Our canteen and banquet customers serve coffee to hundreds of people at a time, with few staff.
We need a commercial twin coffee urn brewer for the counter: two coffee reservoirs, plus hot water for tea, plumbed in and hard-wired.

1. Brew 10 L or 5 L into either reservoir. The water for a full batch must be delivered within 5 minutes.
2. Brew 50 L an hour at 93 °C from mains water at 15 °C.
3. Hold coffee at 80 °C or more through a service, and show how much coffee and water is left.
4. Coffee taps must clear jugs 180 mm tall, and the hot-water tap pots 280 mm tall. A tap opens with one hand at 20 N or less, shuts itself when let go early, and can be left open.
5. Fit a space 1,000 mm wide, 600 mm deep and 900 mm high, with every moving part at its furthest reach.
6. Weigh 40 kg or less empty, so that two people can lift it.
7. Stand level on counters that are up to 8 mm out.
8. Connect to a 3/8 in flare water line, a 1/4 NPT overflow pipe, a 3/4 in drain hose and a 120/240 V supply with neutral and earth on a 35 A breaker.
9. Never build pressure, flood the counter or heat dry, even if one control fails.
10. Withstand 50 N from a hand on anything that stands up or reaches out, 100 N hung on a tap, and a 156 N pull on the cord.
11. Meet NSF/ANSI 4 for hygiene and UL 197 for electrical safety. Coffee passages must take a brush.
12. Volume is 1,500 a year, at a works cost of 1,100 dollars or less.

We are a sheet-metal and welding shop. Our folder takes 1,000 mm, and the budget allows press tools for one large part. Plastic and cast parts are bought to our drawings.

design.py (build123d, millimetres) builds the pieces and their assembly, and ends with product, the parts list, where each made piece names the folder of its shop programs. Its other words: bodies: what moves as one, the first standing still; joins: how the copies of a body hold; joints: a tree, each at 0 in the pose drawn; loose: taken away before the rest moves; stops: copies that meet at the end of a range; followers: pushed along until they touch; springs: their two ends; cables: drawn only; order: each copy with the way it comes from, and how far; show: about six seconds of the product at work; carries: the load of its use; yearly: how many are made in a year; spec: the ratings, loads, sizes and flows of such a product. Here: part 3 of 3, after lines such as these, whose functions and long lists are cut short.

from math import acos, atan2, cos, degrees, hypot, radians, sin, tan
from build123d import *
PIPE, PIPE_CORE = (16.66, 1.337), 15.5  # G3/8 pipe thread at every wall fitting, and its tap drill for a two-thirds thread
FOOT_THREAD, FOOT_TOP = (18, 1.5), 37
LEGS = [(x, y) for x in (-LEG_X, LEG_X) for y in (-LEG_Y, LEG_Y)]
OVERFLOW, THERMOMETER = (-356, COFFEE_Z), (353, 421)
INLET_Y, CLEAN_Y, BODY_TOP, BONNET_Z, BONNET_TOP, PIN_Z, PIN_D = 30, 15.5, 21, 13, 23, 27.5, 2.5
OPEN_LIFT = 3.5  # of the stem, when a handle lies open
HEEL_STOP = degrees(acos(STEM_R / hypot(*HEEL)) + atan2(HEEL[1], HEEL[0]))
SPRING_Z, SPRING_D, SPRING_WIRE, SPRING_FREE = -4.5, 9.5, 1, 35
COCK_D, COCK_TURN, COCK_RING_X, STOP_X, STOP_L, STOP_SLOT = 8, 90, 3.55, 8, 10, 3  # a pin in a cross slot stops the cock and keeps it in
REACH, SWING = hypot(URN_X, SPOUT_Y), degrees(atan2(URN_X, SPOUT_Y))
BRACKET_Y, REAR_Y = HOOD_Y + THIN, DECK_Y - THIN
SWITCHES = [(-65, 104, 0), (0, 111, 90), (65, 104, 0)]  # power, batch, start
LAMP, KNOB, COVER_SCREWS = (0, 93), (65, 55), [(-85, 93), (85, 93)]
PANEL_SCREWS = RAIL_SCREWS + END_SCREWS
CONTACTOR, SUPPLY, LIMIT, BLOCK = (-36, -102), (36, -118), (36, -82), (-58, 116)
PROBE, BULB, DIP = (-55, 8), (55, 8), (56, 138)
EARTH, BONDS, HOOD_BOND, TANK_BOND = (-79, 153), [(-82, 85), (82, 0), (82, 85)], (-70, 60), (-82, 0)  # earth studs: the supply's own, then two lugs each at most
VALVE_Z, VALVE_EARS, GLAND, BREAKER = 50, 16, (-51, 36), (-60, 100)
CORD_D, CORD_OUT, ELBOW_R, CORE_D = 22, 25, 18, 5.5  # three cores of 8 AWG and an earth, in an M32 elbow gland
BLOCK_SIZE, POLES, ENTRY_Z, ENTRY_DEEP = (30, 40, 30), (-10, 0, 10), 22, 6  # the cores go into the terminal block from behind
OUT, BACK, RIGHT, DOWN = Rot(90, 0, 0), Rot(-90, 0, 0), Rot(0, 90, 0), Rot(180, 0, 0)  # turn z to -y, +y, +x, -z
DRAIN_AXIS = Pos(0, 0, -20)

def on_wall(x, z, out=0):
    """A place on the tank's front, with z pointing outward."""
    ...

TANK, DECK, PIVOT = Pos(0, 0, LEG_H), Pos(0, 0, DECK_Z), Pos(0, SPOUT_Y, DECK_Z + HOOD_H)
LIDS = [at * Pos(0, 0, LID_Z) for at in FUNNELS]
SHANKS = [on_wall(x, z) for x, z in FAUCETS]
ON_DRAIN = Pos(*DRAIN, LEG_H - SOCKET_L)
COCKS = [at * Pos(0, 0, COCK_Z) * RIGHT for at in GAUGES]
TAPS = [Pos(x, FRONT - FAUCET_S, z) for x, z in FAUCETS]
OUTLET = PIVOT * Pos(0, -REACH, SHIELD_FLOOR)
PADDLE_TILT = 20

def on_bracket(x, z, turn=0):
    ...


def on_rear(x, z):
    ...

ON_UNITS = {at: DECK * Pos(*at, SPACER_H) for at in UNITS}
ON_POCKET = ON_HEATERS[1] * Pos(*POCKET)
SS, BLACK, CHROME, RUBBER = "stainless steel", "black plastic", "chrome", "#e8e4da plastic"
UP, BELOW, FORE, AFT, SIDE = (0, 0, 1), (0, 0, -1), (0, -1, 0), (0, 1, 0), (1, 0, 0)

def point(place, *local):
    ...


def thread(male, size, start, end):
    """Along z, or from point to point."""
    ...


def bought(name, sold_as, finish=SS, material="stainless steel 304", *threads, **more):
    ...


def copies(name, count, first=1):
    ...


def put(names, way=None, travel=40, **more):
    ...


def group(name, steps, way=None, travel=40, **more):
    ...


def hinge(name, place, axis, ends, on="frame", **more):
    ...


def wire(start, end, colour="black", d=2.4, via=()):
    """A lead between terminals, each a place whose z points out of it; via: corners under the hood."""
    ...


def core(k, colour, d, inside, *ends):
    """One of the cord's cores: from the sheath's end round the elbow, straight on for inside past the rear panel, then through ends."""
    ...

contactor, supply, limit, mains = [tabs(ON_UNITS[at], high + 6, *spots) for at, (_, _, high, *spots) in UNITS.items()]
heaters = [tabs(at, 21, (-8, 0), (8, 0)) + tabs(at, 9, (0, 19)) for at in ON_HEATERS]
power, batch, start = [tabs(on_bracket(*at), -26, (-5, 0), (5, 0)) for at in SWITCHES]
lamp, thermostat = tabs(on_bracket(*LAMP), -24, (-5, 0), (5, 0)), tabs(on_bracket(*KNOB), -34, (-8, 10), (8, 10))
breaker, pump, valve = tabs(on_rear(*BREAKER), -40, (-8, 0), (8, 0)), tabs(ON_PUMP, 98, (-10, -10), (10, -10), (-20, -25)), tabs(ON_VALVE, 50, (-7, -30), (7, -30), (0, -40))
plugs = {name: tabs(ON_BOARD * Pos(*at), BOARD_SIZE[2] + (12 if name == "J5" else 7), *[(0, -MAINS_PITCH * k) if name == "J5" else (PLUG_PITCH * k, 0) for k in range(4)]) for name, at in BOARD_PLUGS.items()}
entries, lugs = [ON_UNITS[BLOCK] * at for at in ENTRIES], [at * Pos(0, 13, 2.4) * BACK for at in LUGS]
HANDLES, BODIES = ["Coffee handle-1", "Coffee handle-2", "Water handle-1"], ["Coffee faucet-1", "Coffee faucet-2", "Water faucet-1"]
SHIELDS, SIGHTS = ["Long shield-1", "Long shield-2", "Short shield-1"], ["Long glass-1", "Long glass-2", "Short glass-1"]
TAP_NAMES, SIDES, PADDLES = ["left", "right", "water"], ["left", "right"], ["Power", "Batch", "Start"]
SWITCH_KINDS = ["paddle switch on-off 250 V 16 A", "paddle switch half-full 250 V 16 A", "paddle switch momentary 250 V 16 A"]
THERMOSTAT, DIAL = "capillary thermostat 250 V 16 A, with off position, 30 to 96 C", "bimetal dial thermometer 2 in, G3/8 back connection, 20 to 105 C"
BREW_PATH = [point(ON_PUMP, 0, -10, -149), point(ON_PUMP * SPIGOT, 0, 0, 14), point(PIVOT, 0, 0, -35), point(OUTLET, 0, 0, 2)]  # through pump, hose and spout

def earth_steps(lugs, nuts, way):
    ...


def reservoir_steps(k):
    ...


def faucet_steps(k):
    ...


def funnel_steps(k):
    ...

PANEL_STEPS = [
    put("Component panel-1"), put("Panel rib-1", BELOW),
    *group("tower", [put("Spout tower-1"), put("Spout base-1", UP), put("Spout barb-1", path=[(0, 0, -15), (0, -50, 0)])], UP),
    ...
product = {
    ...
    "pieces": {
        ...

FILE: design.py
        **bought("Limit thermostat", "two-pole capillary thermal cut-out 250 V 40 A 130 C, manual reset", BLACK, "bakelite", grams=110),
        **bought("Limit bulb", "sensing bulb 6.35 x 220 on the limiter's capillary", grams=25),
        **bought("Terminal block", "three-pole terminal block 300 V 50 A", BLACK, "bakelite"),

        **bought("Level probe", "water level probe 55 mm"), **bought("Thermostat bulb", "sensing bulb 6.35 x 220 on the thermostat's capillary", grams=25),
        **bought("Thermostat", THERMOSTAT, "zinc steel", "bakelite", thread(True, (8, 0.75), 5, 0), grams=70), **bought("Thermostat shaft", THERMOSTAT),
        **bought("Thermometer", DIAL, SS, "stainless steel 304", thread(True, PIPE, -13, 0), grams=95), **bought("Thermometer dial", DIAL, "black paint", grams=4), **bought("Thermometer pointer", DIAL, "white paint"),
        **bought("Power lamp", "neon indicator lamp 120 V 0.5 W", "#e8e0d0 plastic", "PC V0"),
        **bought("Breaker label", "printed steam warning label 84 x 44, with a field for the breaker's number", "#f08c1e plastic", "PC"),
        **{f"{name} {part}": {"bought": kind, "finish": BLACK, "material": "PA6 V0"} for name, kind in zip(PADDLES, SWITCH_KINDS) for part in ("switch", "paddle")},
    },
    "bodies": {
        "frame": ["Tank shell-1"],
        "spout": ["Spout tube-1", "Swivel-1", "Swivel O-ring-1", "Spout tip-1", "Tip gasket-1", "Spout shield-1"],
        "thermostat": ["Thermostat knob-1", "Knob clip-1", "Thermostat shaft-1"],
        "pointer": ["Thermometer pointer-1"],
        "drain": ["Drain handle-1"],
        **{f"foot {k}": [f"Foot-{k}", f"Foot pad-{k}"] for k in range(1, 5)},
        **{name.lower(): [f"{name} paddle-1"] for name in PADDLES},
        **{f"{name} lid": [f"Lid-{k}", f"Lid knob-{k}", f"Knob screw-{k}"] for k, name in enumerate(SIDES, 1)},
        **{f"{name} stem": [f"Stem-{k}", f"Seat cup-{k}", f"Handle pin-{k}"] for k, name in enumerate(TAP_NAMES, 1)},
        **{f"{name} handle": [handle] for name, handle in zip(TAP_NAMES, HANDLES)},
        **{f"{name} cock": [f"Gauge cock-{k}", f"Cock O-ring-{k}", f"Cock lever-{k}"] for k, name in enumerate(TAP_NAMES, 1)},
    },
    "joins": [
        # Seams, sockets, ribs, the rails' ends, rear panel and header are TIG welded, floor rails and the bracket's foot spot welded, studs stud welded; wetted welds are passivated
        *[[wall, other, "weld"] for wall in ("Tank front-1", "Tank back-1") for other in ("Tank shell-1", *copies("Cross rail", 2), *copies("Floor rail", 4))],
        *[[piece, "Tank shell-1", "weld"] for piece in (*copies("Leg boss", 4), *copies("Floor rail", 4), "Socket-4")],
        *[[socket, "Tank front-1", "weld"] for socket in copies("Socket", 3)], ["Tank stud-1", "Cross rail-1", "weld"],
        *[[rib, "Tank front-1", "weld"] for rib in copies("Wall rib", 2)], *[[rib, "Tank back-1", "weld"] for rib in copies("Wall rib", 2, 3)],
        *[[stud, "Tank front-1", "weld"] for stud in copies("Brace stud", 2)], ["Clip stud-1", "Tank back-1", "weld"], ["Standpipe-1", "Socket-2", "weld"],

        *[[f"{a}-{k}", f"{b}-{k}", "weld"] for k in (1, 2) for a, b in (("Deck", "Reservoir"), ("Reservoir", "Drain boss"), ("Drain boss", "Outlet tube"), ("Outlet tube", "Outlet socket"))],
        *[[f"Stand arm-{k + 1}", f"Stand ring-{k // 2 + 1}", "weld"] for k in range(4)],
        *[[piece, "Component panel-1", "weld"] for piece in ("Spout tower-1", "Panel rib-1", "Switch bracket-1", "Rear panel-1", *copies("Earth stud", 4))],
        ["Spout base-1", "Spout tower-1", "weld"], ["Header-1", "Hood-1", "weld"], ["Earth stud-5", "Hood-1", "weld"],
        ["Spout barb-1", "Spout base-1", "solder"], ["Swivel-1", "Spout tube-1", "solder"], ["Spout tip-1", "Spout tube-1", "solder"],  # silver brazed by torch, free of cadmium
        *[[f"{a}-{k}", f"{b}-{k}", "rests"] for k in (1, 2) for a, b in (("Funnel support", "Deck"), ("Funnel", "Funnel support"), ("Stand ring", "Funnel"), ("Funnel cover", "Funnel"))],
        *[[f"{a}-{k}", f"{b}-{k}", how] for k in (1, 2, 3) for a, b, how in (("Seat cup", "Stem", "snap"), ("Handle pin", "Stem", "press"), ("Cock lever", "Gauge cock", "press"), ("Cock stop", "Gauge base", "press"), ("C-ring", "Shank", "snap"))],
        *[[f"Gauge brace-{k}", f"Brace stud-{k}", "press"] for k in (1, 2)], *[[f"Foot pad-{k}", f"Foot-{k}", "glue"] for k in range(1, 5)],
        *[[piece, "Component panel-1", "snap"] for piece in (*copies("Grommet", 2), "Tube grommet-1")], *[[f"Wall gasket-{k}", f"Outlet socket-{k}", "press"] for k in (1, 2)],
        ["Level probe-1", "Grommet-1", "press"], ["Thermostat bulb-1", "Grommet-2", "press"], ["Limit bulb-1", "Heater-2", "rests"],

        *[[piece, "Switch bracket-1", "snap"] for piece in ("Power switch-1", "Batch switch-1", "Start switch-1", "Power lamp-1")],
        *[[piece, "Switch bracket-1", "press"] for piece in copies("Standoff", 4)],
        *[[shield, f"Gauge base-{k}", "glue"] for k, shield in enumerate(SHIELDS, 1)],  # thread lock
        ["Knob clip-1", "Thermostat knob-1", "press"], ["Knob clip-1", "Thermostat shaft-1", "clamp"],
        ["Fascia-1", "Front cover-1", "glue"], ["Breaker label-1", "Fascia-1", "glue"], ["Pipe clip-1", "Riser tube-1", "clamp"],
        ["Hose-1", "Pump-1", "press"], ["Hose-1", "Spout barb-1", "press"], *[[clamp, "Hose-1", "clamp"] for clamp in copies("Hose clamp", 2)],
        ["Dip tube-1", "Inlet valve-1", "crimp"], ["Riser tube-1", "Inlet elbow-1", "crimp"], ["Riser tube-1", "Strainer-1", "crimp"],  # compression nuts and olives
    ],
    "joints": [
        hinge("spout", PIVOT, UP, (-SWING, SWING), holds_by=["Swivel O-ring-1", "Spout base-1"]),
        hinge("thermostat", on_bracket(*KNOB), AFT, (0, 270), holds_by=["Thermostat shaft-1", "Thermostat-1"]),
        hinge("pointer", on_wall(*THERMOMETER), AFT, (-120, 120), holds_by="load"),
        # Screwing a foot out raises its corner of the urn, 10 mm in use; here the foot moves and the urn stands still
        *[hinge(f"foot {k}", Pos(*at), BELOW, (0, 4400), type="screw", pitch=FOOT_THREAD[1], comes_out=True) for k, at in enumerate(LEGS, 1)],
        hinge("drain", ON_DRAIN * DRAIN_AXIS, SIDE, (0, 90), holds_by=["Drain handle-1", "Drain valve-1"]),
        # The start switch's own spring returns its paddle
        *[hinge(name.lower(), on_bracket(*at) * Pos(0, 0, -3.4), BELOW if at[2] else (-1, 0, 0), (0, 2 * PADDLE_TILT), holds_by="hand" if name == "Start" else [f"{name} paddle-1", f"{name} switch-1"])
          for name, at in zip(PADDLES, SWITCHES)],
        *[{"name": f"{name} lid", "type": "slide", "on": "frame", "moves": f"{name} lid", "at": point(at), "axis": UP, "range": (0, 160), "loose": True} for name, at in zip(SIDES, LIDS)],
        *[{"name": f"{name} stem", "type": "slide", "on": "frame", "moves": f"{name} stem", "at": point(at), "axis": UP, "range": (0, 4.5)} for name, at in zip(TAP_NAMES, TAPS)],
        # A handle that is pushed back, or let go before half way, snaps shut; pulled right down, it lies open past centre
        *[hinge(f"{name} handle", at * Pos(0, 0, PIN_Z), SIDE, (-HEEL_STOP, 106), f"{name} stem", holds_by="hand") for name, at in zip(TAP_NAMES, TAPS)],
        # A cock is open with its lever forward and shut with it down
        *[hinge(f"{name} cock", COCKS[k], SIDE, (0, COCK_TURN), holds_by=[f"Cock O-ring-{k + 1}", f"Gauge base-{k + 1}"]) for k, name in enumerate(TAP_NAMES)],
    ],
    "stops": [
        *[{"joint": "spout", "at": side * SWING, "between": ["Swivel-1", "Spout barb-1"]} for side in (-1, 1)],
        *[{"joint": f"{name} cock", "at": at, "between": [f"Gauge cock-{k}", f"Cock stop-{k}"]} for k, name in enumerate(TAP_NAMES, 1) for at in (0, COCK_TURN)],
        *[{"joint": f"{name} handle", "at": -HEEL_STOP, "between": [HANDLES[k], f"Stem-{k + 1}"]} for k, name in enumerate(TAP_NAMES)],
    ],
    "followers": [{"joint": f"{name} stem", "between": [HANDLES[k], f"Bonnet-{k + 1}"], "toward": -1} for k, name in enumerate(TAP_NAMES)],
    "springs": [{"copy": f"Faucet spring-{k + 1}", "from": [f"{name} stem", point(TAPS[k], 0, 0, SPRING_Z)], "to": ["frame", point(TAPS[k], 0, 0, BODY_TOP)]} for k, name in enumerate(TAP_NAMES)],
    "cables": [
        # Supply cord: two lines, neutral and earth; the building's 35 A breaker protects it and the heaters
        {"d": CORD_D, "finish": "black rubber", "through": [["frame", point(on_rear(*GLAND), 0, ELBOW_R + 1, CORD_OUT), BELOW],
                                                            ["frame", (GLAND[0], REAR_Y + CORD_OUT, 110), BELOW], ["frame", (GLAND[0], 310, CORD_D / 2), AFT]]},
        *[core(k, colour, CORE_D, 16, entries[k] * Pos(0, 0, ENTRY_DEEP + 7), entries[k]) for k, colour in enumerate(("black", "red", "white"))],
        core(3, "green", 4, REAR_Y - EARTH[1], lugs[0] * Pos(0, 0, 15), lugs[0]),
        # Heaters, in parallel behind the contactor and the cut-out, each of which breaks both lines
        wire(mains[0], contactor[2], "black", 4), wire(mains[1], contactor[3], "red", 4, [(-50, 20, 75)]),
        *[wire(contactor[k], limit[2 + k], colour, 4, [(28 * k - 32, 4 * k - 87, 92)]) for k, colour in enumerate(("black", "red"))],
        *[wire(limit[k], heater[k], colour, 3.5, [(x + 20 * k, y, 63)]) for heater, (x, y) in zip(heaters, ((8, -62), (24, -53))) for k, colour in enumerate(("black", "red"))],
        # Breaker, power switch, the board's low-water relay and the thermostat feed the contactor's coil
        wire(mains[0], breaker[0]), wire(breaker[1], power[0]), wire(plugs["J5"][3], thermostat[0], via=[(38, -134, 62)]),
        wire(thermostat[1], contactor[5], via=[(10, -128, 88)]), wire(contactor[4], mains[2], "white", via=[(-68, -70, 88)]),
        wire(power[1], lamp[0]), wire(lamp[1], contactor[4], "white"),
        # Board: 12 V, switches and probe in; its relays switch the line to pump, valve and thermostat, the pump's through a second relay with its own timer
        wire(power[1], supply[0], via=[(-11, -127, 79)]), wire(supply[1], contactor[4], "white", via=[(-26, -119, 86)]),
        *[wire(supply[2 + k], plugs["J1"][k], colour, 1.6, [(8 + 33 * k, 5 * k - 132, 44)]) for k, colour in enumerate(("orange", "violet"))],
        *[wire(switch[k], plugs[plug][k], "yellow", 1.6) for switch, plug in ((batch, "J2"), (start, "J3")) for k in (0, 1)],
        wire(DECK * Pos(*PROBE, 14), plugs["J4"][0], "yellow", 1.6, [(-70, -60, 60), (-70, -142, 40)]), wire(lugs[9], plugs["J4"][1], "green", 1.6, [(-78, -60, 50), (-76, -144, 34)]),
        wire(supply[0], plugs["J5"][2]), wire(plugs["J5"][0], pump[0], via=[(0, -10, 102)]), wire(plugs["J5"][1], valve[0], via=[(30, 32, 100)]),
        wire(pump[1], mains[2], "white", via=[(-48, 85, 102)]), wire(valve[1], mains[2], "white", via=[(21, 115, 101)]),
        # Earth leads of hood, tank, heaters, valve and pump; the hood's has a loop, so that the hood lifts off and lies on a deck
        wire(lugs[7], lugs[1], "green", via=[(-80, -80, 120), (-80, -80, 98), (-82, 108, 98)]), wire(lugs[8], lugs[2], "green", 4, [(-82, 45, 8)]),
        wire(heaters[0][2], lugs[3], "green", 3.5, [(20, -2, 34), (68, 24, 30)]), wire(heaters[1][2], lugs[4], "green", 3.5, [(48, -20, 22)]),
        wire(valve[2], lugs[5], "green", via=[(67, 123, 107)]), wire(pump[2], lugs[6], "green", via=[(0, 22, 112), (55, 50, 100)]),
        # Capillary tubes, which carry no current
        {**wire(on_bracket(*KNOB) * Pos(0, -10, -28) * DOWN, DECK * Pos(*BULB, 14), d=1.2, via=[(72, -100, 50)]), "finish": "copper"},
        {**wire(ON_UNITS[LIMIT] * Pos(0, 18, 24) * BACK, ON_POCKET * Pos(0, 0, 14), d=1.2), "finish": "copper"},
    ],
    "order": [
        put("Tank shell-1"), put(copies("Leg boss", 4), UP), put("Socket-4", BELOW), put(copies("Floor rail", 4), BELOW),
        *group("front wall", [put("Tank front-1"), put(["Socket-1", "Socket-3"], AFT), *group("standpipe", [put("Socket-2"), put("Standpipe-1", AFT)], AFT),
                              put(copies("Wall rib", 2), AFT), put(copies("Brace stud", 2), FORE)], FORE, 80),
        *group("back wall", [put("Tank back-1"), put(copies("Wall rib", 2, 3), FORE), put("Clip stud-1", AFT)], AFT), put(copies("Cross rail", 2), UP), put("Tank stud-1", UP),
        put(copies("Leg washer", 4), BELOW), put(copies("Leg", 4), BELOW), put(copies("Leg screw", 4), BELOW, 100), put(copies("Foot", 4), BELOW), put(copies("Foot pad", 4), BELOW),
        put(["Drain valve-1", "Drain handle-1"], BELOW), put("Pipe clip-1", AFT), put(copies("Gauge brace", 2), FORE),
        *group("overflow", [put("Overflow elbow-1"), put("Overflow nut-1", AFT)], FORE),
        put([*copies("Deck gasket", 2), "Panel gasket-1"], UP), *reservoir_steps(1), *reservoir_steps(2), put(copies("Deck screw", 16), UP),
        *faucet_steps(1), *faucet_steps(2), *faucet_steps(3),
        put(["Thermometer-1", "Thermometer dial-1", "Thermometer pointer-1"], FORE, 80),
        *group("panel", PANEL_STEPS, UP, 400), put(copies("Panel screw", len(PANEL_SCREWS)), UP), put("Earth nut-7", UP, 15), *earth_steps([(9,), (10,)], (6,), UP),
        put("Riser tube-1", BELOW, 180), put("Strainer-1", BELOW),
        *group("hood", [put("Hood-1"), put("Header-1", UP), put("Earth stud-5", BELOW), *earth_steps([(8,)], (5,), BELOW)], UP, 160), put(copies("Hood screw", 2), AFT),
        *group("front", [put("Front cover-1"), put("Fascia-1", FORE), put("Breaker label-1", FORE)], FORE), put(copies("Cover screw", 2), FORE),
        *group("knob", [put("Thermostat knob-1"), put("Knob clip-1", AFT)], FORE),
        *funnel_steps(1), *funnel_steps(2),
        *group("spout", [put("Spout tube-1"), put("Spout tip-1", BELOW), put("Spout nut-1", BELOW), put("Swivel-1", BELOW),
                         put("Swivel O-ring-1", BELOW), put("Tip gasket-1", BELOW), put("Spout shield-1", BELOW)], UP),
    ],
    "show": [
        {"move": {"power": 40, "thermostat": 200}, "seconds": 0.8}, {"light": True, "seconds": 0.2}, {"move": {"left lid": 160, "pointer": 85}, "seconds": 0.7},
        {"move": {"spout": -SWING, "batch": 40}, "seconds": 1.2}, {"move": {"start": 40}, "seconds": 0.3}, {"move": {"start": 0}, "seconds": 0.3},
        {"move": {"spout": 0}, "seconds": 0.9}, {"move": {"left lid": 0}, "seconds": 0.5},
        {"move": {"left handle": 90, "water handle": 45}, "seconds": 0.8}, {"move": {"left handle": 0, "water handle": 0}, "seconds": 0.6},
    ],
    "carries": [{"on": ["Tank shell-1"], "newtons": 860}, {"on": copies("Reservoir", 2), "newtons": 240}],
    "spec": {
        "volts": 240, "watts": 6650, "hot": {heater: 110 for heater in copies("Heater", 2)},
        "loads": [{"on": "Spout tube-1", "newtons": 50, "way": BELOW, "at": point(OUTLET, 0, 0, 20)}, {"joint": "spout", "newtons": 50}, {"on": "Water faucet-1", "newtons": 100, "way": BELOW},
                  {"on": "Cable gland-1", "newtons": 156, "way": AFT}, {"on": "Thermometer-1", "newtons": 100, "way": FORE}],
        "work": [{"drive": "left handle", "by": "hand", "out": "left stem", "travel": OPEN_LIFT}],
        "flows": [
            *[{"of": "hot water", "bar": 0.03, "in": point(SHANKS[k], 0, 0, -12), "out": point(TAPS[k], 0, 0, -33),
               "open": {f"{name} handle": 90, f"{name} stem": OPEN_LIFT}, "shut": {f"{name} handle": 0, f"{name} stem": 0}}
              for k, name in enumerate(TAP_NAMES)],
            *[{"of": "hot water", "bar": 0.3, "in": start, "out": end, "bore": 8} for start, end in zip(BREW_PATH, BREW_PATH[1:])],
        ],
    },
}
